A grocery chain is tendering for a shelf-scanning robot. During opening hours it drives along the aisles by itself, photographs the shelves and reads their price labels, so that staff learn of gaps and wrong prices without walking every aisle.

It works among shoppers on smooth indoor floors at 15 to 30 °C. People ahead of it and behind it must see that it is at work. Staff must be able to stop it with one blow, and to push it aside when it is flat. It charges itself at a dock that the chain already has, whose two sprung contacts stand 48 mm apart and 95 mm above the floor.

The chain expects to pay about 30,000 euros a robot, tooling included. The maker assembles robots and has machining and sheet-metal work in house. Its suppliers cover castings, mouldings, formed and printed plastics, extrusions, coatings, circuit boards and standard drive parts.

| Need | Target or limit |
|---|---|
| Volume | 150 a year |
| Shelf seen | 0.1 to 1.9 m high, from 0.5 to 0.9 m away |
| Speed | 0.2 m/s scanning, 1 m/s travelling |
| Running time | 3.5 h a charge |
| Recharge, parked | 4 h at most |
| Height, for stockroom doors | 2.2 m at most |
| Mass, for a two-person tail-lift delivery | 100 kg at most |
| Passing room while scanning in a 1.8 m aisle | 0.65 m at least |
| Turning round | within a 1.2 m aisle |
| Floors | ramps of 1:12, bevelled thresholds of 10 mm |
| Person 1 m ahead at full speed | stops without contact |
| Blow on the stop control | 250 N |

## Design

**Seeing a whole shelf from half a metre**

The nearest distance sets the cameras. A 50-degree lens at 0.5 m sees 2 × 0.5 × tan 25° = 466 mm of shelf. Four cameras spaced 420 mm apart, to overlap by a label's height, would cover 3 × 420 + 466 = 1,726 mm, short of the 1,800 mm asked. Five would do, but most labels would then be seen only once. I take eight at a pitch of 210 mm, from 400 to 1,870 mm high, so that in the middle two cameras see nearly every label. The lowest looks 20 degrees down and the highest 12 degrees up. At 0.9 m a 12-megapixel picture, about 4,000 pixels across 839 mm, still gives 4.8 pixels per millimetre.

A shorter mast would save height, but from 1.4 m it would see the top labels at 45 degrees. The mast therefore goes up to 2.0 m.

A central mast with cameras on both sides would halve the passes. It also doubles the cameras and puts the robot in the middle of the aisle. With one mast on the left flank the robot keeps to one shelf. From the mast's screw heads to the far flank it is 0.55 m wide, so a 1.8 m aisle keeps 1.8 − 0.5 − 0.55 = 0.75 m free.

The mast's core is an 80 × 80 mm extrusion with 5 mm walls. It stands on a milled foot and is clamped again at the top deck. A push of 80 N at 1.5 m gives 80 × 0.8 = 64 Nm above the clamp, about 2 MPa, so strength doesn't set its size. Its flat faces do: cameras screw to the rear face, and a bent rail with 24 lamps to the front one.

**Turning in 1.2 m and staying on the floor**

Two driven wheels turn the robot on the spot. With their axle at the rear, the front corners would sweep about 0.55 m. With 0.15 m of guarded space all round, that needs a 1.4 m aisle. With the axle in the middle the corners sweep 0.365 m, and the turn needs 1.03 m. Four swivel casters carry the ends.

Six wheels on a rigid frame fail at the foot of a ramp. With the front casters 190 mm up a 1:12 slope and the rear ones still level, the drive wheels would hang 9 mm in the air. Sprung drives would reach the floor, but the body would nod at every stop. I put each drive wheel and the front caster of its side on one rocker, pivoted 118 mm ahead of the axle. At the foot of the ramp the rocker turns 3.2 degrees against the body, and with the drive wheel on a 10 mm threshold 3.6 degrees the other way. The stops allow 3.5 and 4.5 degrees.

The ramp pulls back with 90 × 9.81 × sin 4.8° = 74 N, or 3.7 Nm at each 200 mm wheel. The drive is rated at 6 Nm and limited to 15 Nm. Travelling at 1 m/s takes 95 rpm, which is 2,865 rpm at a 3,000 rpm motor behind a 30:1 gearbox. The gearbox is good for 20 Nm.

I keep the robot's weight off the gearbox. Each axle runs in two 6004 bearings in a milled housing, and the wheel is dished over it, so that the tyre's middle stands only 6 mm outside the outer bearing's middle. The gearbox's key bears 15 / 0.007 = 2,143 N on 17 × 2 mm, which is 63 MPa. Both drives lie back to back on one axis, so the motors must be short.

**Three and a half hours**

At full load the computers, the network switch and the 12 V supply draw 13.5 A at 25.6 V, or 346 W. Creeping at 0.2 m/s and holding two 6 W brakes open add some 15 W, but the computers seldom run at full load, so I reckon with 350 W. A 60 Ah lithium iron phosphate pack, used down to a fifth, gives 60 × 25.6 × 0.8 / 350 = 3.5 h. It weighs 15 kg, so it lies low over the drives, 20 mm off centre on the side away from the mast. At 20 A it fills in three hours.

The charging contacts are plated copper, in a pocket low in the front. They sit 37 mm behind the skirt's foremost point, and the pack keeps them dead away from the dock.

**Seeing people**

One lidar hangs upside down behind a 14 mm slit that runs round the whole robot, 266 mm above the floor. Two lidars at the corners would see round the mast, but cost a second unit and its wiring. Only four 20 mm spacers, the mast's core and some cables cross the slit. From 1 m/s the robot slows at 1 m/s² over 0.5 m, and the field reaches 0.9 m ahead. The remaining 0.4 m covers reaction time and a foot below the beam.

The stop button sits in a pocket at the rear, with its crown flush with the skirt. A 250 N blow acts 73 mm below the deck that the pocket hangs from. That is 18 Nm, or about 300 N on each of the two rear screws. With a key switch turned on and the start button held, the brakes are free for pushing, as long as the pack's standby output lasts. How long that is after the main cut-off has to be asked of the pack's maker. A display in front, a lit panel behind and a light band round the body show that it is at work.

**Shells for 150 a year**

The price aim decides the skin. Moulds for nine large shells, at perhaps 50,000 euros each, would put 3,000 euros on every robot of the first year. I form them from ABS sheet and rout them. Formed shells have no bosses, so flat ribs are bonded in to take pins and screws, and the skirt is split across the middle so that each half leaves its tool. Small pieces with undercuts, such as the sensor pods and pockets, are printed in nylon, which needs no tool.

The frame is a stack of laser-cut plates on sawn hexagon posts: 5 mm steel at the bottom, aluminium above. A welded frame would need a fixture, and machining after it warps. Milling is kept for pieces whose bores or faces must be true to each other: housings, rockers, pivot blocks, and the mast's foot and clamp.

Air enters through the slit, and three fans drive it out of notches under the hood. Carrying off 300 W at a 10 K rise takes about 90 m³/h, to be measured. In a shop at 30 °C the air inside then reaches 40 °C; whether the computers bear that has to be checked in their data sheets. The battery lies below this stream, and how warm it gets has to be measured.

**Building and reaching it**

Drives and rockers are built first and bolted to the base plate. The lower deck, battery and upper decks follow. The mast is built lying flat, then raised onto two dowels. The wiring comes as ready-made harnesses, laid as the frame grows. Only the leads of motors, encoders and brakes cross a moving joint, with slack for the rocker. The covers go on last. Four screws free the rear hatch, behind which the breaker sits. The battery slides out at the front once the skirt and two straps are off and its plugs are pulled.

**Check against the brief**

None of the changes asked for below is in the model that follows. Scanner, bumper, upper stop button, wider stance, front casters further forward and larger pack all hold up its release.

- Volume: not shown yet. Nothing needs a large mould, but 150 a year is about three a week, and the hours for assembly and printing have to be worked out.
- Shelf seen: met by geometry, from the floor to 2.2 m at 0.5 m. Label reading is to be tested.
- Speeds: met on the motor's rating.
- Running time: 3.5 h on paper with a new battery, to be tested; missed with an ageing one, which runs 0.8 × 3.5 = 2.8 h once it has lost a fifth. The pack must grow to 75 Ah, to hold 60 Ah when a fifth is lost; it then fills in 3.75 h, but weighs about 4 kg more. It can grow only in length, by some 90 mm, and whether that leaves room for its front plug has to be checked.
- Recharge: 3 h when parked, if the chain's dock gives 20 A at 29 V, which the chain must confirm; below 60 / 4 = 15 A it is missed, and with the larger pack below 75 / 4 = 19 A. With the computers at work it takes about twice as long.
- Height: met, 2.0 m.
- Mass: estimated at 90 kg; to be weighed. The larger pack makes it 94 kg, which leaves 6 kg for all the other changes; their masses have to be added up before release.
- Passing room: met, 0.75 m when it scans from 0.5 m, less the bumper's thickness. Turning: 1.03 m as drawn, but the wider stance and the bumper use up most of what is left of the 1.2 m; to be checked with both, and with the front casters further forward.
- Ramps and thresholds: the rockers' travel suffices; grip is to be tested. Backing over a threshold needs much more grip, so the robot takes them forwards.
- Stopping for a person: missed as long as the lidar isn't safety-rated; to be tested with the scanner that replaces it.
- Stop control, 250 N: the inserts in nylon are to be tested. One blow from a standing person: missed, since the only button sits too low.
- Dock: met in place, contacts 48 mm apart and 95 mm high. Whether the dock's own contacts reach 37 mm into the 100 × 78 mm pocket is still to be asked of the chain.
- Price: not costed; suppliers' quotes and tooling must be set against the 30,000 euros before release. Formed shells, printed small pieces, flat-cut plates and a single scanner serve it; the scanner's safety rating and the bumper add to it.

Some weak spots can't stay. The lidar is not safety-rated, and the mast's core hides 25 to 46 degrees from straight back on its side. There is no bumper. A safety-rated scanner must replace the lidar, at a higher price; whether one sees freely through the 14 mm slit has to be checked. Such scanners cover only some 270 degrees, so a contact bumper round the skirt must stop the robot behind and wherever else the scanner is blind. It must leave the stop button and the dock pocket free, and the charging contacts must come forward by its thickness. The only stop button sits 160 mm above the floor. A second must go on top of the hood, within reach of a standing person, and be carried by the top deck, since the hood's 3 mm of ABS would sag under a 250 N blow. Where its post stands among the computer, fans and cables, and how the hood goes on over it, has to be worked out. With the centre of mass estimated 430 mm up and 0.13 m inside the support line, the robot stands on any side slope up to about 17 degrees, but a push of 883 × 0.13 / 1.5 = 77 N at 1.5 m tips it towards the mast. On that side the wheel and casters must stand 0.1 m further out, which takes 883 × 0.23 / 1.5 = 135 N. The tyre then stands some 54 mm outside the mast's screw heads, so axle, base plate and skirt there have to be worked out anew. The corners then sweep about 0.4 m, and the turn needs 2 × (0.4 + 0.15) = 1.1 m and twice the bumper's thickness. Whether a shopper's lean calls for ballast besides has to be worked out. A forward push of about 70 N there rocks the body onto its buffers, and no more than 883 × 0.19 / 1.5 = 112 N tips it over its trailing front casters; how much further forward these must stand has to be worked out. Brakes of 0.5 Nm would stop the robot with 300 N, or 3.3 m/s², about what would lift the rear casters. I take brakes of 0.3 Nm, whose full force is 180 N, or 2 m/s², still twice the ramp's pull. That stop must be tried early.

design.py (build123d, millimetres) builds the pieces and their assembly, and ends with product, the parts list, where each made piece names the folder of its shop programs. Its other words: bodies: what moves as one, the first standing still; joins: how the copies of a body hold; joints: a tree, each at 0 in the pose drawn; stops: copies that meet at the end of a range; couples: gears, screws, belts and cables; rolls: how it runs on the floor; order: each copy with the way it comes from, and how far; show: about six seconds of the product at work; along: threaded on before the wire is fixed; yearly: how many are made in a year; spec: the ratings, loads, sizes and flows of such a product; drives: what moves each axis; unit: two parts of one bought reducer or screw; harnesses: wires and cables with their ends, holds and runs, cut to length. Part 1 of 4:

FILE: design.py
"""Shelf-scanning store robot: a two-wheeled base, a tapered body and a camera mast on its left flank.

The display faces -y and the mast stands at +x. The origin lies on the floor, midway between the drive wheels.
"""
import functools
import math

from build123d import *


X, Y, Z = Vector(1, 0, 0), Vector(0, 1, 0), Vector(0, 0, 1)
FRONT, REAR = -1, 1
CLEAR = {2: 2.4, 3: 3.4, 4: 4.5, 5: 5.5, 6: 6.6, 8: 9}  # ISO 273 clearance holes
FAR = 600  # a cut that runs out of the piece
DOWEL_L, DOWEL_SLIP, COUNTERBORE_D = 12, 6.05, 15  # for 6 mm dowels and M8 heads
SHEET = 2  # thickness and inner bend radius of all bent pieces


def grid(dx, dy, x=0, y=0):
    """The corners of a dx by dy rectangle about x, y; two points if one size is 0."""
    return sorted({(x + i * dx / 2, y + j * dy / 2) for i in (-1, 1) for j in (-1, 1)})


# ---------------------------------------------------------------- Skin
HEIGHT = 2000
WALL, SEAM, TRIM_PLAY = 3, 1, 0.2
# Rows: height, half width, front, rear, corner radius in front, corner radius behind
SKIRT = ((20, 257, -295, 304, 64, 92), (90, 266, -304, 314, 60, 95), (170, 267, -306, 316, 58, 95), (260, 265, -303, 312, 56, 93))
BODY = ((260, 262, -303, 311, 55, 92), (480, 250, -282, 294, 51, 80), (680, 230, -254, 266, 47, 67), (1010, 182, -190, 204, 42, 48))
FRONT_CROWN, REAR_CROWN, SIDE_CROWN = 1400, 1150, 4000


def row_at(rows, z):
    """A row's sizes at any height, on the smooth curve through all rows."""
    weights = [math.prod((z - b[0]) / (a[0] - b[0]) for b in rows if b is not a) for a in rows]
    return [sum(w * row[i] for w, row in zip(weights, rows)) for i in range(1, 6)]


def skin_y(rows, end, z, x=0):
    """Where the crowned front or rear face lies."""
    crown = FRONT_CROWN if end == FRONT else REAR_CROWN
    return row_at(rows, z)[1 if end == FRONT else 2] - end * (crown - math.sqrt(crown**2 - x**2))


def behind_skin(end, z, depth):
    """The plane that leans like the body's front or rear face at z, and lies depth behind it."""
    lean = abs(skin_y(BODY, end, z - 1) - skin_y(BODY, end, z + 1)) / 2
    return Plane((0, skin_y(BODY, end, z), z), x_dir=(-end, 0, 0), z_dir=(0, end, lean)).offset(-depth)


SKIRT_Z, SKIRT_TOP = 30, 245
SKIRT_DRAFT = 1.1  # the flanks lean in from the seam between the halves
SCALLOP_X, SCALLOP_Y, SCALLOP_H, SCALLOP_RAMP = 130, 130, 14, 35
LID_TOP, LID_EDGE, LID_INSET, LID_W = 259, 11, 2, 38
SCAN_Z = 266  # the lidar's plane, in the open slit
BAND_Z, BAND_H, BAND_W = 273, 20, 24
COVER_Z, COVER_TOP, HOOD_Z = 294, 675, 679
DOOR_SEAM_X = -153
HOOD_LINE, HOOD_EDGE = ((-300, 1022), (15, 922), (300, 874)), 30  # the scooped top as y, z; its edge radius
VENT_W, VENT_TOP_W, VENT_H = 248, 200, 11
DISPLAY_W, DISPLAY_H, DISPLAY_Z = 210, 135, 793
PANEL_W, PANEL_H, PANEL_Z = 255, 135, 470
PANE_R = 26
PANE_LEDGE, PANE_LAP, POD_LAP, FLANGE_T = 3, 8, 5, 2  # flanges that lie on the inside of a cover
BOND, BEAD = 0.1, 0.2  # bond lines: of pieces that are laid on, and round those that are let in
BUTTON_X, BUTTON_HOLE, BUTTON_THREAD = -148, 23, 16
HATCH_W, HATCH_TOP_W, HATCH_TOP, HATCH_R = 312, 288, 815, 45
HATCH_SCREWS = [(s * x, skin_y(BODY, REAR, z, x), z) for x, z in ((127, 787), (142, 707)) for s in (-1, 1)]
HATCH_SEAT, HATCH_BOSS = 3.5, 7  # depths under the skin
HATCH_WELL, HATCH_SLOT = 8.8, 5.2  # the screws' wells, and the level slots under their heads
DOCK_W, DOCK_H, DOCK_Z, DOCK_BACK = 100, 78, 110, -265
STOP_W, STOP_H, STOP_X, STOP_Z, STOP_WALL = 92, 68, 186, 160, 5
STOP_BACK, STOP_RISE = 258, 43  # the mushroom's crown lies flush with the skirt, where a palm strikes it
STOP_PINHOLE = (3, [(STOP_X, STOP_Z - 27)])
RELEASE_Y, RELEASE_Z = 276, STOP_Z - 16  # the key switch that frees the brakes, in the pocket's inner side wall
RELEASE_FLATS, RELEASE_PLAY = 14.5, 0.3  # its double-D hole keeps the keyhole level, so that the key passes under the stop button
POCKET_R = 8
RANGER_D, RANGER_HOLE, RANGER_RISE = 18, 22, 30
RANGER_SINK, RANGER_SINK_Y = 28, 315  # the countersink round the rear ranger's hole has this diameter at this y

MAST_IN, MAST_OUT, MAST_HALF, MAST_R, MAST_DRAFT = 115, 277, 118, 24, 2.6
MAST_Z, MAST_SEAM, CAP_H, FACE_T = 281, 780, 10, 6
MAST_TOP = HEIGHT - CAP_H
CHEEK_X, SHOULDER_X = 205, 184
BOOT_Z, BOOT_TOP, BOOT_R = 46, SKIRT_TOP + SEAM / 2, 25
PLUGS = {"Mast plug": (14, 18, ((FRONT, 224, 1210), (REAR, 236, 1210))), "Top plug": (24, 28, ((FRONT, 167, 1875),))}  # hole, head, places


def mast_y(x):
    return MAST_HALF - (MAST_OUT - x) * math.tan(math.radians(MAST_DRAFT))


# Pods: width, height, how far they stand out, top chamfer, slanted face, root behind the skin
BODY_POD, MAST_POD, CAMERA_POD = (138, 64, 30, 14, 22, 16), (112, 46, 24, 12, 21, 8), (112, 104, 24, 12, 21, 8)
POD_R, POD_WALL, POD_WINDOW = 5.5, 2.5, (30, 13)
POD_PINHOLE, POD_PORT = (2.5, [(-10, 6)]), (4, [(42, 0)])  # in a body pod's face, and beside its window
BODY_POD_X, FRONT_POD_Z, REAR_POD_Z = 9, 628, 831
MAST_POD_X, CAMERA_POD_Z, MAST_POD_Z = 204, HEIGHT - CAMERA_POD[1] / 2, HEIGHT - MAST_POD[1] / 2  # flush with the mast's top
MAST_PODS = {FRONT: CAMERA_POD, REAR: MAST_POD}
EYE_W, EYE_H, EYE_R, EYE_RISE = 52, 44, 20, 5  # the wide camera's glass
EYE_HOLES, EYE_EARS = grid(62, 0), (68, 12, 2)

# ---------------------------------------------------------------- Frame
BASE_Z, BASE_T = 45, 5
DECK_Z, DECK_T = 233, 6
FLOOR_Z, FLOOR_T = BAND_Z + BAND_H, 5
SHELF_Z, SHELF_T = 430, 4
ROOF_Z, ROOF_T = 661, 5
BASE_TOP, DECK_TOP, FLOOR_TOP = BASE_Z + BASE_T, DECK_Z + DECK_T, FLOOR_Z + FLOOR_T
SHELF_TOP, ROOF_TOP = SHELF_Z + SHELF_T, ROOF_Z + ROOF_T
POST_AF, PILLAR_AF, SLIT_SPACER_D = 19, 13, 20
FRAME_POSTS = grid(370, 270)
FRONT_POSTS, REAR_POSTS = FRAME_POSTS[::2], FRAME_POSTS[1::2]
NOTCH_X = 120  # the decks are open for the mast from here on
PASSES = {"power": (-45, 222), "signal": (40, 222), "dock": (150, -154)}  # cable ways across the slit
RISERS = {"power": (-165, 45), "signal": (75, -10), "sensor": (125, -170), "main": (-186, 178)}  # cable ways through the shelf
ROOF_RISERS = {"computer": (-165, 30), "main": (-140, 182), "lidar": (120, -178)}
GROMMET_HOLE, GROMMET_BORE = 36, 30
RIB_T, SKIRT_RIB_T = 6, 5
RIB_PLAY, PIN_PLAY = 0.5, 0.8  # under a cover's foot rib; round its pins
RIB_BEVEL = 8  # degrees: the upper ribs lie on the leaning wall with their whole edge
BAND_SCREWS = {end: [(-130, end * y), (130, end * y), (-244, end * 50), (242, end * 145)] for end, y in ((FRONT, 280), (REAR, 287))}
BAND_WASHER = (9, 4.3, 0.8)  # ISO 7089 M4
BAND_LEADS = {end: (199, end * 178) for end in (FRONT, REAR)}
LED_INSET, LED_T, LED_H, LED_END = 28, 3, 10, 132  # the strips stick on the outer face of their carriers, and shine out through the band
LED_CARRIER_W, LED_CARRIER_H, LED_CARRIER_END = 8, 15, 150
LED_Z, LED_SCREW_INSET = FLOOR_Z - LED_CARRIER_H / 2, LED_INSET + LED_CARRIER_W / 2
LED_SCREWS = {end: [*((x, skin_y(BODY, end, FLOOR_Z, x) - end * LED_SCREW_INSET) for x in (-100, 160)),
                    (LED_SCREW_INSET - row_at(BODY, FLOOR_Z)[0], end * 20)] for end in (FRONT, REAR)}
COVER_PINS = {"front": [(-70, -282), (70, -282), (-239, -170), (239, -170)], "rear": [(-70, 290), (70, 290), (239, 170)], "door": [(-243, -80), (-239, 170)]}
COVER_SCREWS = {"front": [(-140, -224), (140, -224), (-204, -170), (204, -170)],
                "rear": [(-110, 239), (110, 239), (204, 170)], "door": [(-207, -80), (-204, 170)]}
HOOD_RIB_Z = 692
HOOD_PINS, HOOD_POSTS = grid(350, 0, 0, -180) + grid(330, 0, 0, 210), grid(210, 0, 0, 218)
HOOD_SEAT_D, HOOD_PIN_D, HOOD_PIN_H, HOOD_PIN_TAP = 14, 8, 11, 14
HOOD_POST_W, HOOD_LUG = 16, (42, 16, 24)  # the hood's screws lie level behind the hatch, through lugs of its frame
HOOD_SCREWS = [(x, y + HOOD_POST_W / 2 + HOOD_LUG[1], HOOD_RIB_Z + RIB_T + HOOD_LUG[2] / 2) for x, y in HOOD_POSTS]

# ---------------------------------------------------------------- Drives
WHEEL_D, WHEEL_W, TRACK = 200, 40, 440
AXLE_Z = WHEEL_D / 2
RATIO, RATED_TORQUE, PEAK_TORQUE = 30, 6, 15  # Nm at the wheel
# Stations along the wheel axis, from the robot's middle outward
ENCODER_X, BRAKE_X, MOTOR_X, GEARBOX_X, HOUSING_X = 3, 15, 39, 87, 148
AXLE_X, GEAR_END, SOCKET_END, BEARING_X = 153, 180, 183, 186
BEARING_BORE, BEARING_D, BEARING_W = 20, 42, 12  # bearing 6004
SPACER_D, SPACER_BORE, SPACER_L = 26, 20.2, 10
OUTER_SPACER = (BEARING_D - 0.1, 37)
CAP_X = BEARING_X + 2 * BEARING_W + SPACER_L
HUB_X, HUB_L, HUB_D = CAP_X + SPACER_L, 20, 42
AXLE_END = HUB_X + HUB_L - 1
RIM_X, RIM_D, DISH_D = (TRACK - WHEEL_W) / 2, 188, 176
RIDGE_D, RIDGE_W = 191, 12  # keys the tread against side scrub
SPOKE_HOLES, SPOKE_HOLE_D, SPOKE_HOLE_R = 6, 40, 54
GEAR_D, GEAR_SPIGOT, GEAR_PCD, GEAR_SHAFT = 60, 40, 52, 14  # 60 mm planetary gearbox face
MOTOR_PCD, MOTOR_SHAFT, BRAKE_PCD, ENCODER_PCD = 70, 8, 48, 46
BRAKE_HUB_BORE = MOTOR_SHAFT - 0.015  # a press fit on the motor's shaft
HOUSING_W, SEAT_X = 65, BEARING_X - SPACER_L
BEARING_CAP_D, BEARING_CAP_T = 63, 4
END_WASHER_D, END_WASHER_T = 32, 4
GEAR_KEY, WHEEL_KEY = (5, 22, 3), (6, 16, 3.5)  # DIN 6885 A: width, length, depth in the shaft
GEAR_KEY_X, WHEEL_KEY_X = 166, 239.5
RELIEF_X, RELIEF_D = 179, 6  # the socket's keyway runs out into a cross hole


def circle(count, d, start=0):
    return [(d / 2 * math.cos(a), d / 2 * math.sin(a)) for a in (math.radians(start + 360 * k / count) for k in range(count))]


# ---------------------------------------------------------------- Casters
CASTER_X, CASTER_Y, CASTER_H, CASTER_D, CASTER_W, TRAIL = 170, 215, 100, 75, 25, 25
CASTER_HOLES, CASTER_WELL = grid(46, 46), 142
STAY_DX, STAY_DY = 60, 55  # the rear casters' pillars stand outside the swivel circle
CASTER_STAYS = [(STAY_DX, -STAY_DY), (-STAY_DX, -STAY_DY), (-STAY_DX, STAY_DY)]
CASTER_PILLARS = [(s * (CASTER_X + x), y + CASTER_Y) for s in (1, -1) for x, y in CASTER_STAYS]
# On each side one rocker carries the drive and the front caster: all six wheels keep their load on ramps, mats and sills, with no spring to nod on.
# The pivots lie so far forward and so high that the rear casters stay down under the full force of the brakes.
ROCKER_X, ROCKER_T, ROCK_DOWN, ROCK_UP = 164, 15, -3.5, 4.5  # middle plane, thickness, degrees that the drive wheel falls and rises
PIVOT_Y, PIVOT_Z, PIVOT_D, PIVOT_L, PIVOT_PLAY = -118, 120, 12, 74, 0.1
ROCKER_GROOVE, ROCKER_TAP, ROCKER_BOLTS = (ROCKER_T + 0.2, 3), 22, (-26.5, 26.5)  # the arm's end lies in a groove of the bearing housing
ROCKER_END, ROCKER_HEEL, ROCKER_THROAT, ROCKER_NOSE = ROCKER_GROOVE[1] - HOUSING_W / 2, -146, -176, -243
ROCKER_EYE, ROCKER_CROWN = (PIVOT_Y, PIVOT_Z - AXLE_Z), (PIVOT_Y, PIVOT_Z - AXLE_Z + 1.5 * PIVOT_D)
CARRIER_W, CARRIER_T, CARRIER_SCREWS = 64, 10, grid(0, 30, ROCKER_X - CASTER_X)
BUSH_D, BUSH_L, BUSH_HEAD_D, BUSH_HEAD = 16, 16, 22, 2
# The pivot block is a clevis in one piece, dowelled to the base plate; a front post of the frame stands on its outer cheek
BLOCK, BLOCK_Y, BLOCK_WEB, BLOCK_SLOT = (65, 45, 90), -122.5, 10, ROCKER_T + 2 * (PIVOT_PLAY + BUSH_HEAD)
BLOCK_TOP, BLOCK_BORE = BASE_TOP + BLOCK[2], (PIVOT_Y - BLOCK_Y, PIVOT_Z - BASE_TOP)
BLOCK_SCREWS, BLOCK_TAP, BLOCK_DOWELS, BLOCK_DOWEL_DEPTH = grid(42, 26), 20, grid(42, 0), 11
BLOCK_STUDS = grid(2 * (FRONT_POSTS[1][0] - ROCKER_X), 0, 0, FRONT_POSTS[1][1] - BLOCK_Y)  # in both cheeks, so that it serves on either side
BLOCKS = [(s * ROCKER_X, BLOCK_Y) for s in (1, -1)]
PIN_D, PIN_CHAMFER, PIN_FLAT, PIN_SCREW_L = PIVOT_D - 0.01, 0.7, (7, 0.5), 12  # ground to g6; the set screw's flat: width, depth
CLIP_GROOVE, CLIP_D, CLIP_T, CLIP_X = 10, 20, 1.2, BLOCK[0] / 2 + 0.4  # DIN 6799 10
CLIP_GROOVE_W = CLIP_T + 0.05
BUFFER = (ROCKER_T, 25, 12)  # on the base plate, under the bearing housing
BUMP_D, BUMP_H, BUMP_STUD, BUMP_X, BUMP_Z = 20, 10, 12, 186, 142  # over it, on a post that hangs from the lower deck


def meets_housing(z, angle):
    """The y at which the bearing housing, rocked by that angle, reaches a stop at height z."""
    face, a = AXLE_Z + math.copysign(HOUSING_W / 2, angle) - PIVOT_Z, math.radians(angle)
    return PIVOT_Y + ((z - PIVOT_Z) * math.cos(a) - face) / math.sin(a)


BUFFERS = [(s * ROCKER_X, meets_housing(BASE_TOP + BUFFER[2], ROCK_DOWN) - BUFFER[1] / 2) for s in (1, -1)]
BUMPS = [(s * BUMP_X, meets_housing(BUMP_Z, ROCK_UP) - BUMP_D / 2) for s in (1, -1)]

# ---------------------------------------------------------------- Battery and lidar
# The pack lies away from the mast. With the skirt and the two front straps off and its plugs out, it slides out on its runners over the dock pocket.
BATTERY, BATTERY_X, BATTERY_Y, TRAY_Z = (296, 354, 78), -20, -6, 147
RUNNER = (20, 320, 4)
BATTERY_Z = TRAY_Z + SHEET + RUNNER[2]
PAD, PAD_FITTED = (25, 30, 5), 3.5  # foam between straps and pack, squeezed by 30%
STRAP, STRAP_Z, STRAP_PITCH, STRAP_SCREW_ZS = (30, 120, 5), 145, 140, (95, 120)
TRAY_PILLARS = grid(STRAP_PITCH, BATTERY[1] + 2 * PAD_FITTED - POST_AF, 0, BATTERY_Y)
LIDAR_Y, LIDAR_W, LIDAR_H, LIDAR_EYE = -235, 50, 70, 47
LIDAR_TOP, LIDAR_PLATE_T = SCAN_Z + LIDAR_EYE, 4
LIDAR_HOLES, LEVEL_SCREWS = grid(40, 40), [(-42, -18), (42, -18), (-18, 42)]
LEVEL_SPRING = dict(wire=1.1, outer=8, active_coils=5, free_length=18, fitted_length=LIDAR_TOP - FLOOR_TOP)
TOF, TOF_HOLES, TOF_LENS_X, TOF_SOCKET_X, TOF_BOSS = (76, 16, 8), grid(66, 0), 15, -16, 7.5
CONTACT_D, CONTACT_T, CONTACT_SHANK, CONTACT_L, CONTACT_TAP = 26, 4, 12, 12, 10
CONTACTS, DOCK_TOF_Z, DOCK_SCREWS = grid(48, 0, 0, 95), 132, grid(84, 0, 0, -240)
DOCK_FOOT, DOCK_FOOT_T = 40, 7
STOP_HANGERS, HANGER_W, HANGER_PITCH, HANGER_DROP = grid(40, 0, STOP_X - 16, STOP_BACK - 13), 16, 30, 49
STOP_SCREWS = [p for hanger in STOP_HANGERS for p in grid(0, HANGER_PITCH, *hanger)]
REAR_RANGER_Y, BOOT_RANGER_X, BOOT_RANGER_Y = 292, 244, 72

# ---------------------------------------------------------------- Inside the mast
SPINE_X, SPINE_Y, SPINE_W, SPINE_WALL, SPINE_BOSS, PORT_D = 172, 10, 80, 5, 16, 6.8
SPINE_IN, SPINE_OUT = SPINE_X - SPINE_W / 2, SPINE_X + SPINE_W / 2
SPINE_FRONT, SPINE_REAR = SPINE_Y - SPINE_W / 2, SPINE_Y + SPINE_W / 2
FOOT, FOOT_R, FOOT_COUNTERBORE = (90, 150, 15), 6, 8.5
SPINE_R, PORT_TAP = 3.5, 28
SPINE_Z, SPINE_TOP = DECK_TOP + FOOT[2], 1984
CAP_SLEEVE = (10, 8.4, 10)  # takes the cap screws' load off the nylon
SPINE_PORTS = grid(SPINE_W - SPINE_BOSS, SPINE_W - SPINE_BOSS)
FOOT_BOLTS, FOOT_DOWELS = grid(40, 124, ROCKER_X - SPINE_X), grid(0, 124, 34)
CLAMP, CLAMP_LIP, CLAMP_TAP = (30, 104, 30), 6, 20
CLAMP_BOLTS, CLAMP_SCREWS = grid(0, 76, -12), grid(30, 14, 0, 15)
LAMP_Y, LAMP_Z, LAMP_PITCH, LAMPS, LAMP_WINDOW = -54, 360, 68, 24, 36
LAMP_BOARD, LAMP_HOLES, LAMP_PLUG, LAMP_PAD_T = (36, 200), grid(0, 68, 8) + grid(0, 180, 8), (-13, -34), 0.5
LAMP_ZS = [LAMP_Z + k * LAMP_PITCH for k in range(LAMPS)]
BOARD_ZS, BOARD_T = LAMP_ZS[1::3], 1.6
RAIL_X, RAIL_EDGE, RAIL_Z, RAIL_TOP, CLINCH_HOLE = 252, -101, 320, 1962, 4.2
RAIL_SCREWS = [(186, 345 + k * 265) for k in range(7)]
RAIL_SLOT = 6.5  # the middle screw sets the rail's height; the others lie in upright slots
LAMP_TIE_Y, LAMP_TIE_DROP = -94, 80
CAMERA_W, CAMERA_L, LENS_L, LENS_X, CAMERA_PLATE_T, CAMERA_WINDOW = 29, 42, 22, 271, 6, 30
CAMERA_Y = SPINE_REAR + CAMERA_PLATE_T + CAMERA_W / 2
CAMERAS = [(400 + k * 210, tilt) for k, tilt in enumerate((-20, -10, -5, 0, 0, 0, 5, 12))]  # height, degrees upward
CAMERA_HOLES, CAMERA_SINK, CAMERA_PLATE_HOLES = grid(26, 18, -43), 6.9, grid(26, 0, -98)
DEPTH, DEPTH_X, DEPTH_ZS, DEPTH_HOLES = (25, 90, 25), 249, (550, 1170, 1800), grid(0, 45)
DEPTH_BRACKET_SCREWS = grid(0, 36, 188)
FACE_POSTS = [(SPINE_Y + dy, z) for z in (330, 690, 1000, 1480, 1940) for dy in (-15, 15)]
STRIP_W, STRIP_D, STRIP_Y, STRIP_PILOT = 11, 14, 109, 2.8
UPPER_STRIP, LOWER_STRIP = (MAST_SEAM + 10, MAST_TOP - 20, 5), (MAST_Z + 10, MAST_SEAM - 10, 3)  # from, to, screws
FACE_FLOAT = 2  # the casing hangs on the top standoffs, and slides on the others as it warms
SHELL_SCREW, SHELL_HOLE, SHELL_WASHER = (SPINE_Y, MAST_SEAM + 20), 7.5, (15, 5.3, 1.2)  # ISO 7093 M5
BOOT_SCREW_PITCH = 130
BOOT_SCREWS = grid(2 * STRIP_Y, BOOT_SCREW_PITCH, 0, (BOOT_Z + BOOT_TOP) / 2)
# Each skirt half is screwed high and low to a post in either flank: on the left by the boot's screws, on the right by sunk ones
SKIRT_PAD_X, SKIRT_SEAT_X, SKIRT_SCREW_WELL, SKIRT_POST_SINK = 250, 257, 9, 13.6
SKIRT_POSTS = grid(2 * SKIRT_PAD_X - PILLAR_AF, 2 * STRIP_Y)

# ---------------------------------------------------------------- Electrics
SOCKET = {"RJ45": (11.9, 6.9, 13.5), "USB-A": (12.5, 5.1, 12.5), "USB-C": (8.4, 2.6, 7), "XT60": (16, 8.7, 8.5), "XT30": (10.7, 5.7, 6.5),
          "MR30": (12.2, 6, 6.5), "Mini-Fit 2": (10.1, 10.1, 9.5), "JST VH 2": (8.4, 11, 8), "JST GH 6": (9.3, 4.7, 4), "ferrule": (6, 6, 5),  # across, high, deep
          **{f"JST XH {n}": (2.5 * n + 2.8, 6.2, 5.5) for n in (2, 3, 4, 7, 12)}, **{f"JST PH {n}": (2 * n + 2.3, 5, 5.5) for n in (2, 3, 4, 5)},
          **{f"pluggable 3.81 {n}": (3.81 * n + 1.4, 12, 8) for n in (8, 12)}}
# Units screwed down by their flanges: where, size, sockets as (plug, face, along it, height; on a top face x, y)
UNITS = {
    "Motor drive": ((0, 112, BASE_TOP), (160, 76, 26), {
        "supply": ("XT30", Y, -30, 14), "control": ("JST XH 12", Y, 30, 14),
        **{f"{side} {name}": (plug, Z, s * x, 8) for side, s in (("left", 1), ("right", -1))
           for name, plug, x in (("encoder", "JST PH 4", 9), ("hall", "JST PH 5", 48), ("phases", "MR30", 68))}}),
    "Contactor": ((-55, 105, FLOOR_TOP), (44, 44, 50), {"coil": ("JST XH 4", -Y, 8, 25)}),
    "Converter": ((-55, -40, FLOOR_TOP), (50, 130, 34), {"in": ("JST VH 2", Z, -12, -45), "out": ("XT30", Z, 12, -15)}),
    "Safety relay": ((125, 196, FLOOR_TOP), (76, 92, 24), {
        "outputs": ("pluggable 3.81 8", Z, -14, -34.5), "inputs": ("pluggable 3.81 12", Z, -6, -11.5),
        "motion": ("pluggable 3.81 12", Z, -6, 11.5), "brakes": ("pluggable 3.81 8", Z, -14, 34.5)}),
    "GPU computer": ((-45, -135, SHELF_TOP), (210, 160, 90), {
        "lan": ("RJ45", Y, -65, 60), "supply": ("Mini-Fit 2", Y, -90, 45), "dock": ("USB-A", X, -26, 55),
        "pod": ("USB-A", Z, 20, 20), **{f"usb{k}": ("USB-A", Y, 60 - 22 * k, 65) for k in range(4)}}),
    "Network switch": ((-45, 171, SHELF_TOP), (210, 62, 44), {
        "supply": ("JST VH 2", -Y, -95, 32), **{f"lan{k}": ("RJ45", -Y, 88 - 18 * k, 32) for k in range(10)}}),
    "CPU computer": ((-10, 110, ROOF_TOP), (180, 120, 50), {
        "eye": ("USB-A", -Y, 55, 30), "top": ("USB-A", -Y, 30, 30), "display": ("USB-C", -Y, 5, 30), "audio": ("JST XH 2", -Y, -20, 30),
        "can": ("JST XH 3", -Y, -45, 30), "lan": ("RJ45", -Y, -70, 30), "supply": ("Mini-Fit 2", -X, -25, 34), "pod": ("USB-A", Z, 35, -25),
        "lidar": ("RJ45", -Y, 77, 14)}),
    "Speaker": ((-40, -15, ROOF_TOP), (60, 32, 20), {"in": ("JST XH 2", Z, 22, 0)}),
    "Breaker": ((0, 200, ROOF_TOP), (50, 48, 32), {"in": ("ferrule", -X, 10, 18), "out": ("ferrule", -X, -13, 18)}),  # behind the hatch
}
EAR, EAR_T = 12, 2
STUDS = {"Contactor": (5, grid(0, 24))}
ANTENNAS = grid(140, 0, 0, 42)  # on the CPU computer
FAN, FAN_T, FAN_HOLES = 120, 25, grid(105, 105)  # 120 mm fan
GRILLE_SLOT, GRILLE_PITCH, GRILLE_SLOTS = 10, 15, 7
FANS = [(-50, 40, SHELF_Z), (-105, -98, ROOF_Z), (35, -98, ROOF_Z)]
STANDOFF_H = 10
POWER_BOARD, POWER_AT = (90, 170), (-180, 0)
CONTROL_BOARD, CONTROL_AT = (84, 170), (70, -20)
BOARD_MARGIN, BOARD_R, BOARD_HOLE = 5, 3, 3.2
BATTERY_VOLTS, LAMP_AMPS = 25.6, 0.5
LOADS = {"DRIVE": 11, "GPU": 6, "CPU": 2, "SWITCH": 1.5, "CONVERTER": 4}  # amps without end; the drive takes 19 for a second at peak torque
CHARGE_AMPS = 20
POWER_PLUGS = {"J1": (25, 60), "J2": (25, 34), "J3": (25, 2), "J4": (25, -34)}
CONTROL_PLUGS = {  # place, nets from pin 1 on; each + net is a fused branch of the 12 V rail, and each _0V net a fused branch of ground
    "J1": ((-31, -30), ["+12V", "GND"]),
    "J2": ((29, -48), [f"ZONE{k // 2 + 1}" for k in range(8)] + ["+LOWER"] * 4 + ["+UPPER"] * 4),
    "J3": ((-31, 54), ["+REAR", "GND", "RANGE1", "+REAR", "GND", "RANGE2", "CANH", "CANL", "BATTERY_0V", "CANH", "CANL", "DRIVE_0V"]),
    "J4": ((-31, 16), ["+REAR", "PANEL", "+REAR", "BAND2", "GND", "+REAR", "GND", "CANH", "CANL"]),
    "J5": ((-31, -60), ["+FRONT", "BAND1", "GND", "+FRONT", "GND"]),
    "J6": ((32, 10), ["+AIR", "FANS"] * 3 + ["CANH", "CANL", "CPU_0V"])}
DISPLAY, DISPLAY_FACE, VESA = (236, 152, 30), behind_skin(FRONT, DISPLAY_Z, 13), grid(75, 75)  # VESA 75
LAMP_PANEL, PANEL_FACE, PANEL_HOLES = (262, 146, 12), behind_skin(REAR, PANEL_Z, 16), grid(100, 50, 0, 15)
DISPLAY_FEET, PANEL_FEET = grid(80, 0, 0, -168), grid(150, 0, -45, 243)
MOUNT_W, MOUNT_H = 19, 5  # adhesive tie mounts


def board_holes(size, at=(0, 0)):
    return grid(size[0] - 2 * BOARD_MARGIN, size[1] - 2 * BOARD_MARGIN, *at)


def unit_holes(name, placed=True):
    (x, y, _), (length, width, _), _ = UNITS[name]
    return grid(length + EAR, width - 20 if width > 60 else 0, x * placed, y * placed)


def holes_for_units(z):
    return [p for name, (where, _, _) in UNITS.items() if where[2] == z for p in unit_holes(name)]


def strip_screws(z0, z1, count):
    return [z0 + 20 + k * (z1 - z0 - 40) / (count - 1) for k in range(count)]


def leaning_fold(face, depth, z0, z1, toe):
    """A bracket's middle line: a foot on the deck at z0, and a leg behind a unit of that depth."""
    mid = face.offset(-depth - SHEET / 2)
    leg = [(mid.origin.Y - (z - mid.origin.Z) * mid.z_dir.Z / mid.z_dir.Y, z) for z in (z0 + SHEET / 2, z1)]
    return Plane.YZ, [(toe, z0 + SHEET / 2), *leg]


# Bent pieces: the plane of the profile, and the corners of its middle line
MID = SHEET / 2
TRAY_HALF = BATTERY[0] / 2 + SHEET + MID
TRAY_FOLD = (Plane.XZ, [(-TRAY_HALF, 22), (-TRAY_HALF, MID), (TRAY_HALF, MID), (TRAY_HALF, 22)])
RAIL_FOLD = (Plane.XY, [(174, SPINE_FRONT - MID), (RAIL_X - MID, SPINE_FRONT - MID), (RAIL_X - MID, RAIL_EDGE)])
DEPTH_FOLD = (Plane.XY, [(176, SPINE_REAR + MID), (DEPTH_X - MID, SPINE_REAR + MID), (DEPTH_X - MID, SPINE_Y - 14)])
RANGER_FOLD, RANGER_FEET = (Plane.YZ, [(-24, MID), (-MID, MID), (-MID, RANGER_RISE + 13)]), grid(40, 0, 0, -15)
DISPLAY_FOLD = leaning_fold(DISPLAY_FACE, DISPLAY[2], ROOF_TOP, DISPLAY_Z + 42, -159)
PANEL_FOLD = leaning_fold(PANEL_FACE, LAMP_PANEL[2], SHELF_TOP, PANEL_Z + 50, 233)


# ================================================================ Shapes that several pieces share
def plan(rows, z, inset=0):
    """The outline seen from above at height z: four crowned sides and four corner radii."""
    half, front, rear, front_r, rear_r = row_at(rows, z)
    flanks = [(half, SIDE_CROWN, side + draft) for side in (0, 180) for draft in ((-SKIRT_DRAFT, SKIRT_DRAFT) if rows == SKIRT else (0,))]
    with BuildSketch() as outline:
        for reach, crown, angle in ((rear, REAR_CROWN, 90), (-front, FRONT_CROWN, 270), *flanks):
            with Locations(Rot(0, 0, angle + 180) * Pos(crown - reach, 0)):
                Circle(crown - inset, mode=Mode.ADD if angle == 90 else Mode.INTERSECT)
        fillet(outline.vertices().sort_by(Axis.Y)[:2], front_r - inset)
        fillet(outline.vertices().sort_by(Axis.Y)[-2:], rear_r - inset)
    return outline.sketch


@functools.cache
def skin(rows, inset=0):
    z0, z1 = rows[0][0], rows[-1][0]
    with BuildPart() as solid:
        loft([Pos(0, 0, z) * plan(rows, z, inset) for z in (z0 + (z1 - z0) * k / 5 for k in range(6))])
    return solid.part


@functools.cache
def hood_skin(inset=0):
    line = [(y, z - inset) for y, z in HOOD_LINE]
    with BuildPart() as solid:
        add(skin(BODY, inset))
        with BuildSketch(Plane.YZ):
            with BuildLine():
                ThreePointArc(*line)
                Polyline(line[2], (line[2][0], HEIGHT), (line[0][0], HEIGHT), line[0])
            make_face()
        extrude(amount=FAR, both=True, mode=Mode.SUBTRACT)
        fillet(solid.faces().sort_by(Axis.Z)[-1].edges(), HOOD_EDGE - inset)
    return solid.part


def lid_skin(inset=0, z0=SKIRT_TOP - 5):
    with BuildPart() as solid:
        loft([Pos(0, 0, z) * plan(SKIRT, SKIRT_TOP, LID_INSET + inset + (z - SKIRT_TOP) / 12) for z in (z0, LID_TOP - inset)])
        fillet(solid.faces().sort_by(Axis.Z)[-1].edges(), LID_EDGE - inset)
    return solid.part


def zone(x0=-FAR, x1=FAR, y0=-FAR, y1=FAR, z0=0, z1=HEIGHT):
    return Solid.make_box(x1 - x0, y1 - y0, z1 - z0, Plane((x0, y0, z0)))


def half(end, gap):
    return {"y1": -gap} if end == FRONT else {"y0": gap}


COVER_ZONES = {"front": half(FRONT, MAST_HALF), "rear": dict(x0=DOOR_SEAM_X, **half(REAR, MAST_HALF)),
               "door": dict(x1=DOOR_SEAM_X - SEAM, y0=SEAM - MAST_HALF)}


def window(w, h, r, x=0, y=0):
    with BuildSketch() as outline:
        with Locations((x, y)):
            RectangleRounded(w, h, r)
    return outline.sketch


def discs(d, points):
    with BuildSketch() as outline:
        with Locations(*points):
            Circle(d / 2)
    return outline.sketch


def rounded(points, r):
    with BuildSketch() as outline:
        with BuildLine():
            Polyline(*points, close=True)
        make_face()
        fillet(outline.vertices(), r)
    return outline.sketch


def notch(w, top_w, top, r):
    """A notch with sloping sides in the hood's rim."""
    low = HOOD_Z - 8
    reach = w / 2 + (w - top_w) / 2 * (HOOD_Z - low) / (top - HOOD_Z)
    with BuildSketch() as outline:
        Polygon((-reach, low), (reach, low), (top_w / 2, top), (-top_w / 2, top), align=None)
        fillet(outline.vertices().group_by(Axis.Y)[-1], r)
    return outline.sketch


def vent_opening():
    return notch(VENT_W, VENT_TOP_W, HOOD_Z + VENT_H, 12)


def hatch_opening(inset=0):
    return notch(HATCH_W - 2 * inset, HATCH_TOP_W - 2 * inset, HATCH_TOP - inset, HATCH_R - inset)


def display_opening(inset=0):
    return window(DISPLAY_W - 2 * inset, DISPLAY_H - 2 * inset, PANE_R - inset, 0, DISPLAY_Z)


def panel_opening(inset=0):
    return window(PANEL_W - 2 * inset, PANEL_H - 2 * inset, PANE_R - inset, 0, PANEL_Z)


def button_opening():
    return discs(BUTTON_HOLE, [(BUTTON_X, PANEL_Z)])


def pod_opening(pod, x, z, gap=BEAD):
    return window(pod[0] + 2 * gap, pod[1] + 2 * gap, POD_R + gap, x, z)


def dock_opening(more=0):
    return window(DOCK_W + 2 * more, DOCK_H + 2 * more, POCKET_R + more, 0, DOCK_Z)


def stop_opening(more=0):
    return window(STOP_W + 2 * more, STOP_H + 2 * more, POCKET_R + more, STOP_X, STOP_Z)


def rear_ranger_opening():
    return discs(RANGER_HOLE, [(0, BASE_TOP + RANGER_RISE)])


def boot_ranger_opening():
    return discs(RANGER_HOLE, [(BOOT_RANGER_Y, DECK_Z - RANGER_RISE)])


def pod_notch(end, run_out=12):
    """A pod takes the shell's whole top corner: its notch runs out of the top edge and the free edge."""
    x0, z0 = MAST_POD_X - MAST_PODS[end][0] / 2 - BEAD, HEIGHT - MAST_PODS[end][1] - BEAD
    x1, z1 = MAST_OUT + run_out, MAST_TOP + run_out
    return rounded([(x0, z0), (x1, z0), (x1, z1), (x0, z1)], POD_R + BEAD)


def mast_openings(end):
    return [pod_notch(end), *(discs(hole, [p[1:]]) for hole, _, places in PLUGS.values() for p in places if p[0] == end)]


def mast_plan(inset=0, out=MAST_OUT):
    x = MAST_IN + inset
    with BuildSketch() as outline:
        Polygon((x, inset - mast_y(x)), (out, inset - mast_y(out)), (out, mast_y(out) - inset), (x, mast_y(x) - inset), align=None)
        fillet(outline.vertices().group_by(Axis.X)[0], MAST_R - inset)
    return outline.sketch


def flank_opening():
    return window(2 * (mast_y(row_at(BODY, HOOD_Z)[0]) + SEAM), 310, 6, 0, HOOD_Z + 147)


def shoulder_opening():
    return mast_plan(-SEAM, SHOULDER_X + 8)


def fold_profile(fold):
    plane, corners = fold
    with BuildSketch() as profile:
        with BuildLine():
            FilletPolyline(*corners, radius=SHEET + MID)
        trace(line_width=SHEET)
    return plane * profile.sketch


def turned(points):
    """The half section of a turned piece, from (diameter, z) corners."""
    with BuildSketch(Plane.XZ) as section:
        with BuildLine():
            Polyline(*[(d / 2, z) for d, z in points], close=True)
        make_face()
    return section.sketch


def at(point, way=Z):
    """A place whose z axis points that way."""
    return Plane(point, z_dir=way).location


def level(z, points, way=Z):
    return [at((x, y, z), way) for x, y in points]


def shifted(points, x=0, y=0):
    return [(px + x, py + y) for px, py in points]


ON = (Align.CENTER, Align.CENTER, Align.MIN)
UNDER = (Align.CENTER, Align.CENTER, Align.MAX)


# ================================================================ Covers
def skirt_half(end):
    with BuildPart() as cover:
        add(skin(SKIRT))
        add(skin(SKIRT, WALL), mode=Mode.SUBTRACT)
        add(zone(z0=SKIRT_Z, z1=SKIRT_TOP - TRIM_PLAY, **half(end, SEAM / 2)), mode=Mode.INTERSECT)
        for side in (-1, 1):  # scallops over the casters
            x, y = side * (SCALLOP_X + FAR / 2), end * (SCALLOP_Y + FAR / 2)
            for z, size in ((SKIRT_Z - SCALLOP_H, FAR + 2 * SCALLOP_RAMP), (SKIRT_Z + SCALLOP_H, FAR - 2 * SCALLOP_RAMP)):
                with BuildSketch(Plane((x, y, z))):
                    Rectangle(size, size)
            loft(ruled=True, mode=Mode.SUBTRACT)
        extrude(Plane.YZ * discs(CLEAR[4], BOOT_SCREWS), FAR, mode=Mode.SUBTRACT)
        extrude(Plane.YZ * discs(SKIRT_SCREW_WELL, BOOT_SCREWS), -FAR, mode=Mode.SUBTRACT)  # in the right flank
    return cover.part


def make_front_skirt():
    with BuildPart() as cover:
        add(skirt_half(FRONT))
        extrude(Plane.XZ * dock_opening(), FAR, dir=-Y, mode=Mode.SUBTRACT)
    return cover.part


def make_rear_skirt():
    with BuildPart() as cover:
        add(skirt_half(REAR))
        for opening in (stop_opening(), rear_ranger_opening()):
            extrude(Plane.XZ * opening, FAR, dir=Y, mode=Mode.SUBTRACT)
        with Locations(at((0, RANGER_SINK_Y, BASE_TOP + RANGER_RISE), -Y)):
            Cone(RANGER_SINK / 2, 0, RANGER_SINK / 2, align=ON, mode=Mode.SUBTRACT)
        extrude(Plane.YZ * boot_ranger_opening(), FAR, dir=X, mode=Mode.SUBTRACT)
    return cover.part


def lid_opening():
    return plan(SKIRT, SKIRT_TOP, LID_W)


def skirt_lid(end):
    with BuildPart() as lid:
        add(lid_skin())
        add(lid_skin(WALL), mode=Mode.SUBTRACT)
        add(zone(z0=SKIRT_TOP + BOND, **half(end, SEAM / 2)), mode=Mode.INTERSECT)
        extrude(lid_opening(), FAR, dir=Z, mode=Mode.SUBTRACT)
    return lid.part


def make_front_skirt_lid():
    return skirt_lid(FRONT)


def make_rear_skirt_lid():
    return skirt_lid(REAR)


def cover_blank(which):
    with BuildPart() as cover:
        add(skin(BODY))
        add(skin(BODY, WALL), mode=Mode.SUBTRACT)
        add(zone(z0=COVER_Z, z1=COVER_TOP, **COVER_ZONES[which]), mode=Mode.INTERSECT)
    return cover.part


def make_front_cover():
    with BuildPart() as cover:
        add(cover_blank("front"))
        extrude(Plane.XZ * pod_opening(BODY_POD, -BODY_POD_X, FRONT_POD_Z), FAR, dir=-Y, mode=Mode.SUBTRACT)
    return cover.part


def make_rear_cover():
    with BuildPart() as cover:
        add(cover_blank("rear"))
        for opening in (panel_opening(), button_opening()):
            extrude(Plane.XZ * opening, FAR, dir=Y, mode=Mode.SUBTRACT)
    return cover.part


def make_side_cover():
    with BuildPart() as cover:
        add(cover_blank("door"))
        extrude(Plane.XZ * button_opening(), FAR, dir=Y, mode=Mode.SUBTRACT)
    return cover.part


def make_hood():
    with BuildPart() as hood:
        add(hood_skin())
        add(hood_skin(WALL), mode=Mode.SUBTRACT)
        add(zone(z0=HOOD_Z), mode=Mode.INTERSECT)
        for opening in (display_opening(), vent_opening()):
            extrude(Plane.XZ * opening, FAR, dir=-Y, mode=Mode.SUBTRACT)
        for opening in (hatch_opening(), pod_opening(BODY_POD, BODY_POD_X, REAR_POD_Z)):
            extrude(Plane.XZ * opening, FAR, dir=Y, mode=Mode.SUBTRACT)
        extrude(Plane.YZ * vent_opening(), FAR, dir=-X, mode=Mode.SUBTRACT)
        extrude(Plane.YZ.offset(SHOULDER_X) * flank_opening(), FAR, dir=X, mode=Mode.SUBTRACT)
        extrude(shoulder_opening(), HEIGHT, dir=Z, mode=Mode.SUBTRACT)
    return hood.part


def skin_patch(outline, end, outer=0, inner=WALL):
    """The part of the body's wall that lies inside an outline."""
    with BuildPart() as patch:
        extrude(Plane.XZ * outline, FAR, dir=Y * end)
        add(skin(BODY, outer), mode=Mode.INTERSECT)
        add(skin(BODY, inner), mode=Mode.SUBTRACT)
    return patch.part


def make_display_pane():
    return skin_patch(display_opening(BEAD), FRONT)


def make_rear_pane():
    return skin_patch(panel_opening(BEAD), REAR)


def pane_frame(opening, end, screen):
    """Laps the inside of the cover, gives the pane a ledge to lie on, and fills the room in front of the flat screen."""
    with BuildPart() as frame:
        add(skin_patch(opening(-PANE_LAP) - opening(PANE_LEDGE), end, WALL + BOND, 17))
        split(bisect_by=screen.offset(SEAM))
    return frame.part


def make_display_frame():
    return pane_frame(display_opening, FRONT, DISPLAY_FACE)


def make_rear_pane_frame():
    return pane_frame(panel_opening, REAR, PANEL_FACE)


def hatch_places(depth):
    return [at((x, y - depth, z), Y) for x, y, z in HATCH_SCREWS]


def make_hatch():
    with BuildPart() as hatch:
        add(skin_patch(hatch_opening(SEAM), REAR))
        add(zone(z0=HOOD_Z), mode=Mode.INTERSECT)
        for opening in (vent_opening(), pod_opening(BODY_POD, BODY_POD_X, REAR_POD_Z, SEAM)):
            extrude(Plane.XZ * opening, FAR, dir=Y, mode=Mode.SUBTRACT)
        with Locations(*hatch_places(HATCH_BOSS)):
            Cylinder(6, HATCH_BOSS - 1.5, align=ON)
        with BuildSketch(Plane.XZ):
            with Locations(*[(x, z) for x, _, z in HATCH_SCREWS]):
                SlotOverall(HATCH_SLOT, CLEAR[4])
        extrude(amount=-FAR, mode=Mode.SUBTRACT)
        with Locations(*hatch_places(HATCH_SEAT)):
            Cylinder(HATCH_WELL / 2, 10, align=ON, mode=Mode.SUBTRACT)
    return hatch.part


def make_hatch_frame():
    with BuildPart() as frame:
        add(skin_patch(hatch_opening(-10), REAR, WALL + BEAD, 17))
        add(zone(z0=HOOD_RIB_Z + RIB_T), mode=Mode.INTERSECT)
        extrude(Plane.XZ * window(230, 140, 25, 0, HOOD_RIB_Z + 20), FAR, dir=Y, mode=Mode.SUBTRACT)
        extrude(Plane.XZ * pod_opening(BODY_POD, BODY_POD_X, REAR_POD_Z, SEAM), FAR, dir=Y, mode=Mode.SUBTRACT)
        for x, y, z in HOOD_SCREWS:
            with Locations((x + math.copysign(HOOD_LUG[0] / 4, x), y - HOOD_LUG[1] / 2, z)):
                Box(*HOOD_LUG)
            with Locations(at((x, y, z), Y)):
                Hole(CLEAR[6] / 2)
        with Locations(*hatch_places(HATCH_BOSS)):
            Cylinder(6.5, 10, align=ON, mode=Mode.SUBTRACT)
            Hole(2.5)
    return frame.part


def light_band(end):
    with BuildPart() as band:
        with BuildSketch(Plane.XY.offset(BAND_Z)):
            add(plan(BODY, FLOOR_Z))
            add(plan(BODY, FLOOR_Z, BAND_W), mode=Mode.SUBTRACT)
            add(discs(CLEAR[4], BAND_SCREWS[end]), mode=Mode.SUBTRACT)
        extrude(amount=BAND_H)
        add(zone(**half(end, SEAM / 4)), mode=Mode.INTERSECT)
        add(zone(x0=0, y0=-MAST_HALF, y1=MAST_HALF), mode=Mode.SUBTRACT)
    return band.part


def make_front_band():
    return light_band(FRONT)


def make_rear_band():
    return light_band(REAR)


def behind_band(end, inset, width, height, mast_end, screws=()):
    with BuildPart() as strip:
        with BuildSketch(Plane.XY.offset(LED_Z - height / 2)):
            add(plan(BODY, FLOOR_Z, inset))
            add(plan(BODY, FLOOR_Z, inset + width), mode=Mode.SUBTRACT)
            if screws:
                add(discs(CLEAR[3], screws), mode=Mode.SUBTRACT)
        extrude(amount=height)
        add(zone(**half(end, 5)), mode=Mode.INTERSECT)
        add(zone(x0=0, y0=-mast_end, y1=mast_end), mode=Mode.SUBTRACT)
    return strip.part


def make_led_strip(end):
    return behind_band(end, LED_INSET - LED_T, LED_T, LED_H, LED_END)


def led_carrier(end):
    return behind_band(end, LED_INSET, LED_CARRIER_W, LED_CARRIER_H, LED_CARRIER_END, LED_SCREWS[end])


def make_front_strip_carrier():
    return led_carrier(FRONT)


def make_rear_strip_carrier():
    return led_carrier(REAR)

def bevelled_plan(z):
    """The room inside the body's wall at a rib's height."""
    draw = RIB_T * math.tan(math.radians(RIB_BEVEL))
    with BuildPart() as room:
        extrude(Pos(0, 0, z) * plan(BODY, z + RIB_T / 2, WALL + 1.5 * BOND - draw / 2), RIB_T, dir=Z, taper=RIB_BEVEL)
    return room.part


def rib(rows, z, width, limits, holes=(), d=0, thickness=RIB_T, bevelled=False):
    """A rib that is bonded into a cover along its inner face, in a fixture that holds it by its holes."""
    narrow = min((z, z + thickness), key=lambda h: row_at(rows, h)[0])
    with BuildPart() as part:
        if bevelled:
            add(bevelled_plan(z))
        else:
            extrude(Pos(0, 0, z) * plan(rows, narrow, WALL + BOND / 2), thickness, dir=Z)
        extrude(plan(rows, narrow, WALL + width), HEIGHT, dir=Z, mode=Mode.SUBTRACT)
        if holes:
            extrude(discs(d, holes), HEIGHT, dir=Z, mode=Mode.SUBTRACT)
        add(zone(**limits), mode=Mode.INTERSECT)
    return part.part


def foot_rib(which):
    return rib(BODY, FLOOR_TOP + RIB_PLAY, 23, COVER_ZONES[which], COVER_PINS[which], 6 + PIN_PLAY)


def head_rib(which):
    return rib(BODY, ROOF_TOP, 29, COVER_ZONES[which], COVER_SCREWS[which], CLEAR[5], bevelled=True)


def make_front_foot_rib():
    return foot_rib("front")


def make_rear_foot_rib():
    return foot_rib("rear")


def make_side_foot_rib():
    return foot_rib("door")


def make_front_head_rib():
    return head_rib("front")


def make_rear_head_rib():
    return head_rib("rear")


def make_side_head_rib():
    return head_rib("door")


def skirt_rib(end):
    return rib(SKIRT, SKIRT_TOP - SKIRT_RIB_T, 20, half(end, SEAM), thickness=SKIRT_RIB_T)


def make_front_skirt_rib():
    return skirt_rib(FRONT)


def make_rear_skirt_rib():
    return skirt_rib(REAR)


def hood_ring():
    side = [(135, -FAR), (135, -205), (160, -205), (160, -160), (203, -160), (203, 192), (122, 192), (122, 236)]
    with BuildPart() as ring:
        add(bevelled_plan(HOOD_RIB_Z))
        for opening in (rounded(side + [(-x, y) for x, y in reversed(side)], 8), discs(HOOD_PIN_D + PIN_PLAY, HOOD_PINS)):
            extrude(opening, HEIGHT, dir=Z, mode=Mode.SUBTRACT)
    return ring.part


def make_hood_rib():
    with BuildPart() as part:
        add(hood_ring())
        add(zone(x0=0, y1=MAST_HALF + 2), mode=Mode.SUBTRACT)
    return part.part


def make_hood_cleat():
    with BuildPart() as part:
        add(hood_ring())
        add(zone(x0=0, y1=-MAST_HALF - 2), mode=Mode.INTERSECT)
    return part.part


# ================================================================ Pods and pockets
def pod_face(pod, depth=0):
    """The pod's slanted underside, or a plane behind it; its normal points out and down."""
    _, h, out, _, slant, _ = pod
    return Plane((0, slant / 2 - out, (slant - h) / 2), x_dir=X, z_dir=(0, -1, -1)).offset(-depth)


def pod_shell(pod):
    w, h, out, chamfer_size, slant, root = pod
    with BuildPart() as shell:
        with BuildSketch(Plane.YZ):
            Polygon((root, -h / 2), (root, h / 2), (chamfer_size - out, h / 2), (-out, h / 2 - chamfer_size),
                    (-out, slant - h / 2), (slant - out, -h / 2), align=None)
        extrude(amount=w / 2, both=True)
        fillet([e for e in shell.edges() if e.center().Y < root - 1], POD_R)
        offset(amount=-POD_WALL, openings=shell.faces().sort_by(Axis.Y)[-1])
        extrude(pod_face(pod, POD_WALL) * discs(6, TOF_HOLES), -TOF_BOSS)
        extrude(pod_face(pod, 1.2) * discs(1.7, TOF_HOLES), -2 * TOF_BOSS, mode=Mode.SUBTRACT)
        with BuildSketch(pod_face(pod)):
            with Locations((TOF_LENS_X, 0)):
                SlotOverall(*POD_WINDOW)
        extrude(amount=-POD_WALL, mode=Mode.SUBTRACT)
    return shell.part


BODY_POD_PLACE = Pos(-BODY_POD_X, skin_y(BODY, FRONT, FRONT_POD_Z), FRONT_POD_Z)
HOOD_POD_PLACE = Location((BODY_POD_X, skin_y(BODY, REAR, REAR_POD_Z), REAR_POD_Z), 180)
CAMERA_POD_PLACE, MAST_POD_PLACE = Pos(MAST_POD_X, -mast_y(MAST_POD_X), CAMERA_POD_Z), Location((MAST_POD_X, mast_y(MAST_POD_X), MAST_POD_Z), 180)


def pod_flange(pod, place, cover, **limits):
    """A pod goes in from behind, until this flange lies on the cover's inner face and sets its aim."""
    rim = pod_opening(pod, 0, 0, POD_LAP) - pod_opening(pod, 0, 0, -POD_WALL / 2)
    with BuildPart() as flange:
        extrude(place * (Plane.XZ * rim), 2 * pod[5], both=True)
        add(zone(**limits), mode=Mode.INTERSECT)
        add(cover(WALL + BOND), mode=Mode.INTERSECT)
        add(cover(WALL + BOND + FLANGE_T), mode=Mode.SUBTRACT)
    return place.inverse() * flange.part


def body_pod(place, cover, **limits):
    with BuildPart() as pod:
        add(pod_shell(BODY_POD))
        add(pod_flange(BODY_POD, place, cover, **limits))
        extrude(Plane.XZ.offset(BODY_POD[2]) * discs(*POD_PINHOLE), -POD_WALL, mode=Mode.SUBTRACT)
        extrude(pod_face(BODY_POD) * discs(*POD_PORT), -POD_WALL, mode=Mode.SUBTRACT)
    return pod.part


def make_body_pod():
    return body_pod(BODY_POD_PLACE, functools.partial(skin, BODY))


def make_hood_pod():
    return body_pod(HOOD_POD_PLACE, hood_skin, z0=REAR_POD_Z - POD_LAP)


def mast_room(inset):
    with BuildPart() as room:
        extrude(mast_plan(inset), HEIGHT, dir=Z)
    return room.part


MAST_FLANGE = dict(x0=MAST_IN + MAST_R, x1=MAST_POD_X + MAST_POD[0] / 2 - 2 * POD_R, z1=MAST_TOP - 3)  # clear of the wing and the cap


def corner_pod(end, place):
    """A wing carries the shell's wall on from the pod to the optical face, and is bonded on the edge strip."""
    size, z = MAST_PODS[end], place.position.Z
    with BuildPart() as wing:
        add(zone(MAST_POD_X, MAST_OUT - TRIM_PLAY, z0=HEIGHT - size[1], z1=MAST_TOP - TRIM_PLAY, **half(end, 0)))
        add(mast_room(0), mode=Mode.INTERSECT)
        add(mast_room(WALL), mode=Mode.SUBTRACT)
        extrude(Plane.XZ * pod_opening(size, MAST_POD_X, z, -POD_WALL / 2), FAR, both=True, mode=Mode.SUBTRACT)
    with BuildPart() as pod:
        add(pod_shell(size))
        add(pod_flange(size, place, mast_room, **MAST_FLANGE))
        add(place.inverse() * wing.part)
    return pod.part


def make_mast_pod():
    return corner_pod(REAR, MAST_POD_PLACE)


EYE_FACE = Plane((TOF_LENS_X, POD_WALL - CAMERA_POD[2], EYE_RISE), x_dir=X, z_dir=-Y)


def make_camera_pod():
    with BuildPart() as pod:
        add(corner_pod(FRONT, CAMERA_POD_PLACE))
        extrude(EYE_FACE * window(EYE_W + 2 * BEAD, EYE_H + 2 * BEAD, EYE_R + BEAD), 4, both=True, mode=Mode.SUBTRACT)
        extrude(EYE_FACE * discs(6, EYE_HOLES), -TOF_BOSS)  # the wide camera's bosses
        extrude(EYE_FACE.offset(1) * discs(1.7, EYE_HOLES), -2 * TOF_BOSS, mode=Mode.SUBTRACT)
    return pod.part


DOCK_FACE = Plane((-TOF_LENS_X / 2, DOCK_BACK, DOCK_TOF_Z), x_dir=X, z_dir=-Y)


def make_dock_pocket():
    back = Plane.XZ.offset(-DOCK_BACK)
    with BuildPart() as pocket:
        extrude(back.offset(-WALL) * dock_opening(WALL), 60)
        add(zone(-DOCK_W / 2, DOCK_W / 2, DOCK_BACK - 3, DOCK_BACK + WALL, BASE_TOP, DOCK_Z))
        add(zone(-DOCK_W / 2, DOCK_W / 2, DOCK_BACK, DOCK_BACK + DOCK_FOOT, BASE_TOP, BASE_TOP + DOCK_FOOT_T))
        extrude(back * dock_opening(), 60, mode=Mode.SUBTRACT)
        add(skin(SKIRT, WALL + 0.6), mode=Mode.INTERSECT)
        extrude(back * discs(CONTACT_SHANK + 8, CONTACTS), 2 - CONTACT_L)  # seats of the charging contacts
        extrude(back * discs(CONTACT_SHANK + 2 * BEAD, CONTACTS), -CONTACT_L, mode=Mode.SUBTRACT)
        extrude(DOCK_FACE * discs(6, TOF_HOLES), -POD_WALL - TOF_BOSS)
        extrude(DOCK_FACE.offset(-1.2) * discs(1.7, TOF_HOLES), -2 * TOF_BOSS, mode=Mode.SUBTRACT)
        with BuildSketch(DOCK_FACE):
            with Locations((TOF_LENS_X, 0)):
                SlotOverall(*POD_WINDOW)
        extrude(amount=-WALL, mode=Mode.SUBTRACT)
        extrude(discs(CLEAR[5], DOCK_SCREWS), BASE_TOP + DOCK_FOOT_T, mode=Mode.SUBTRACT)
    return pocket.part


def make_stop_pocket():
    back = Plane.XZ.offset(-STOP_BACK)
    with BuildPart() as pocket:
        extrude(back.offset(STOP_WALL) * stop_opening(WALL), -90)
        with BuildSketch(Plane.XY.offset(DECK_Z)):  # hangers
            with Locations(*STOP_HANGERS):
                RectangleRounded(HANGER_W, HANGER_W + HANGER_PITCH, 3)
        extrude(amount=-HANGER_DROP)
        extrude(back * stop_opening(), -90, mode=Mode.SUBTRACT)
        add(skin(SKIRT, WALL + 0.6), mode=Mode.INTERSECT)
        extrude(back * discs(22.5, [(STOP_X, STOP_Z)]), STOP_WALL, mode=Mode.SUBTRACT)  # IEC 60947-5-1 panel hole
        extrude(back * discs(*STOP_PINHOLE), STOP_WALL, mode=Mode.SUBTRACT)
        with BuildSketch(Plane.YZ):
            with Locations((RELEASE_Y, RELEASE_Z)):
                Circle((BUTTON_THREAD + RELEASE_PLAY) / 2)
                Rectangle(2 * BUTTON_THREAD, RELEASE_FLATS + RELEASE_PLAY, mode=Mode.INTERSECT)
        extrude(amount=STOP_X, mode=Mode.SUBTRACT)
        with Locations(*level(DECK_Z, STOP_SCREWS)):
            Hole(2.5, 11)
    return pocket.part


# ================================================================ The mast's casing
def make_mast_shell():
    with BuildPart() as shell:
        with BuildSketch(Plane.XY.offset(MAST_SEAM)):
            add(mast_plan(0, MAST_OUT - TRIM_PLAY))
            add(mast_plan(WALL, MAST_OUT + 1), mode=Mode.SUBTRACT)
        extrude(amount=MAST_TOP - TRIM_PLAY - MAST_SEAM)
        for end in (FRONT, REAR):
            for opening in mast_openings(end):
                extrude(Plane.XZ * opening, FAR, dir=Y * end, mode=Mode.SUBTRACT)
        extrude(Plane.YZ * discs(SHELL_HOLE, [SHELL_SCREW]), FAR, mode=Mode.SUBTRACT)  # under the hood
    return shell.part
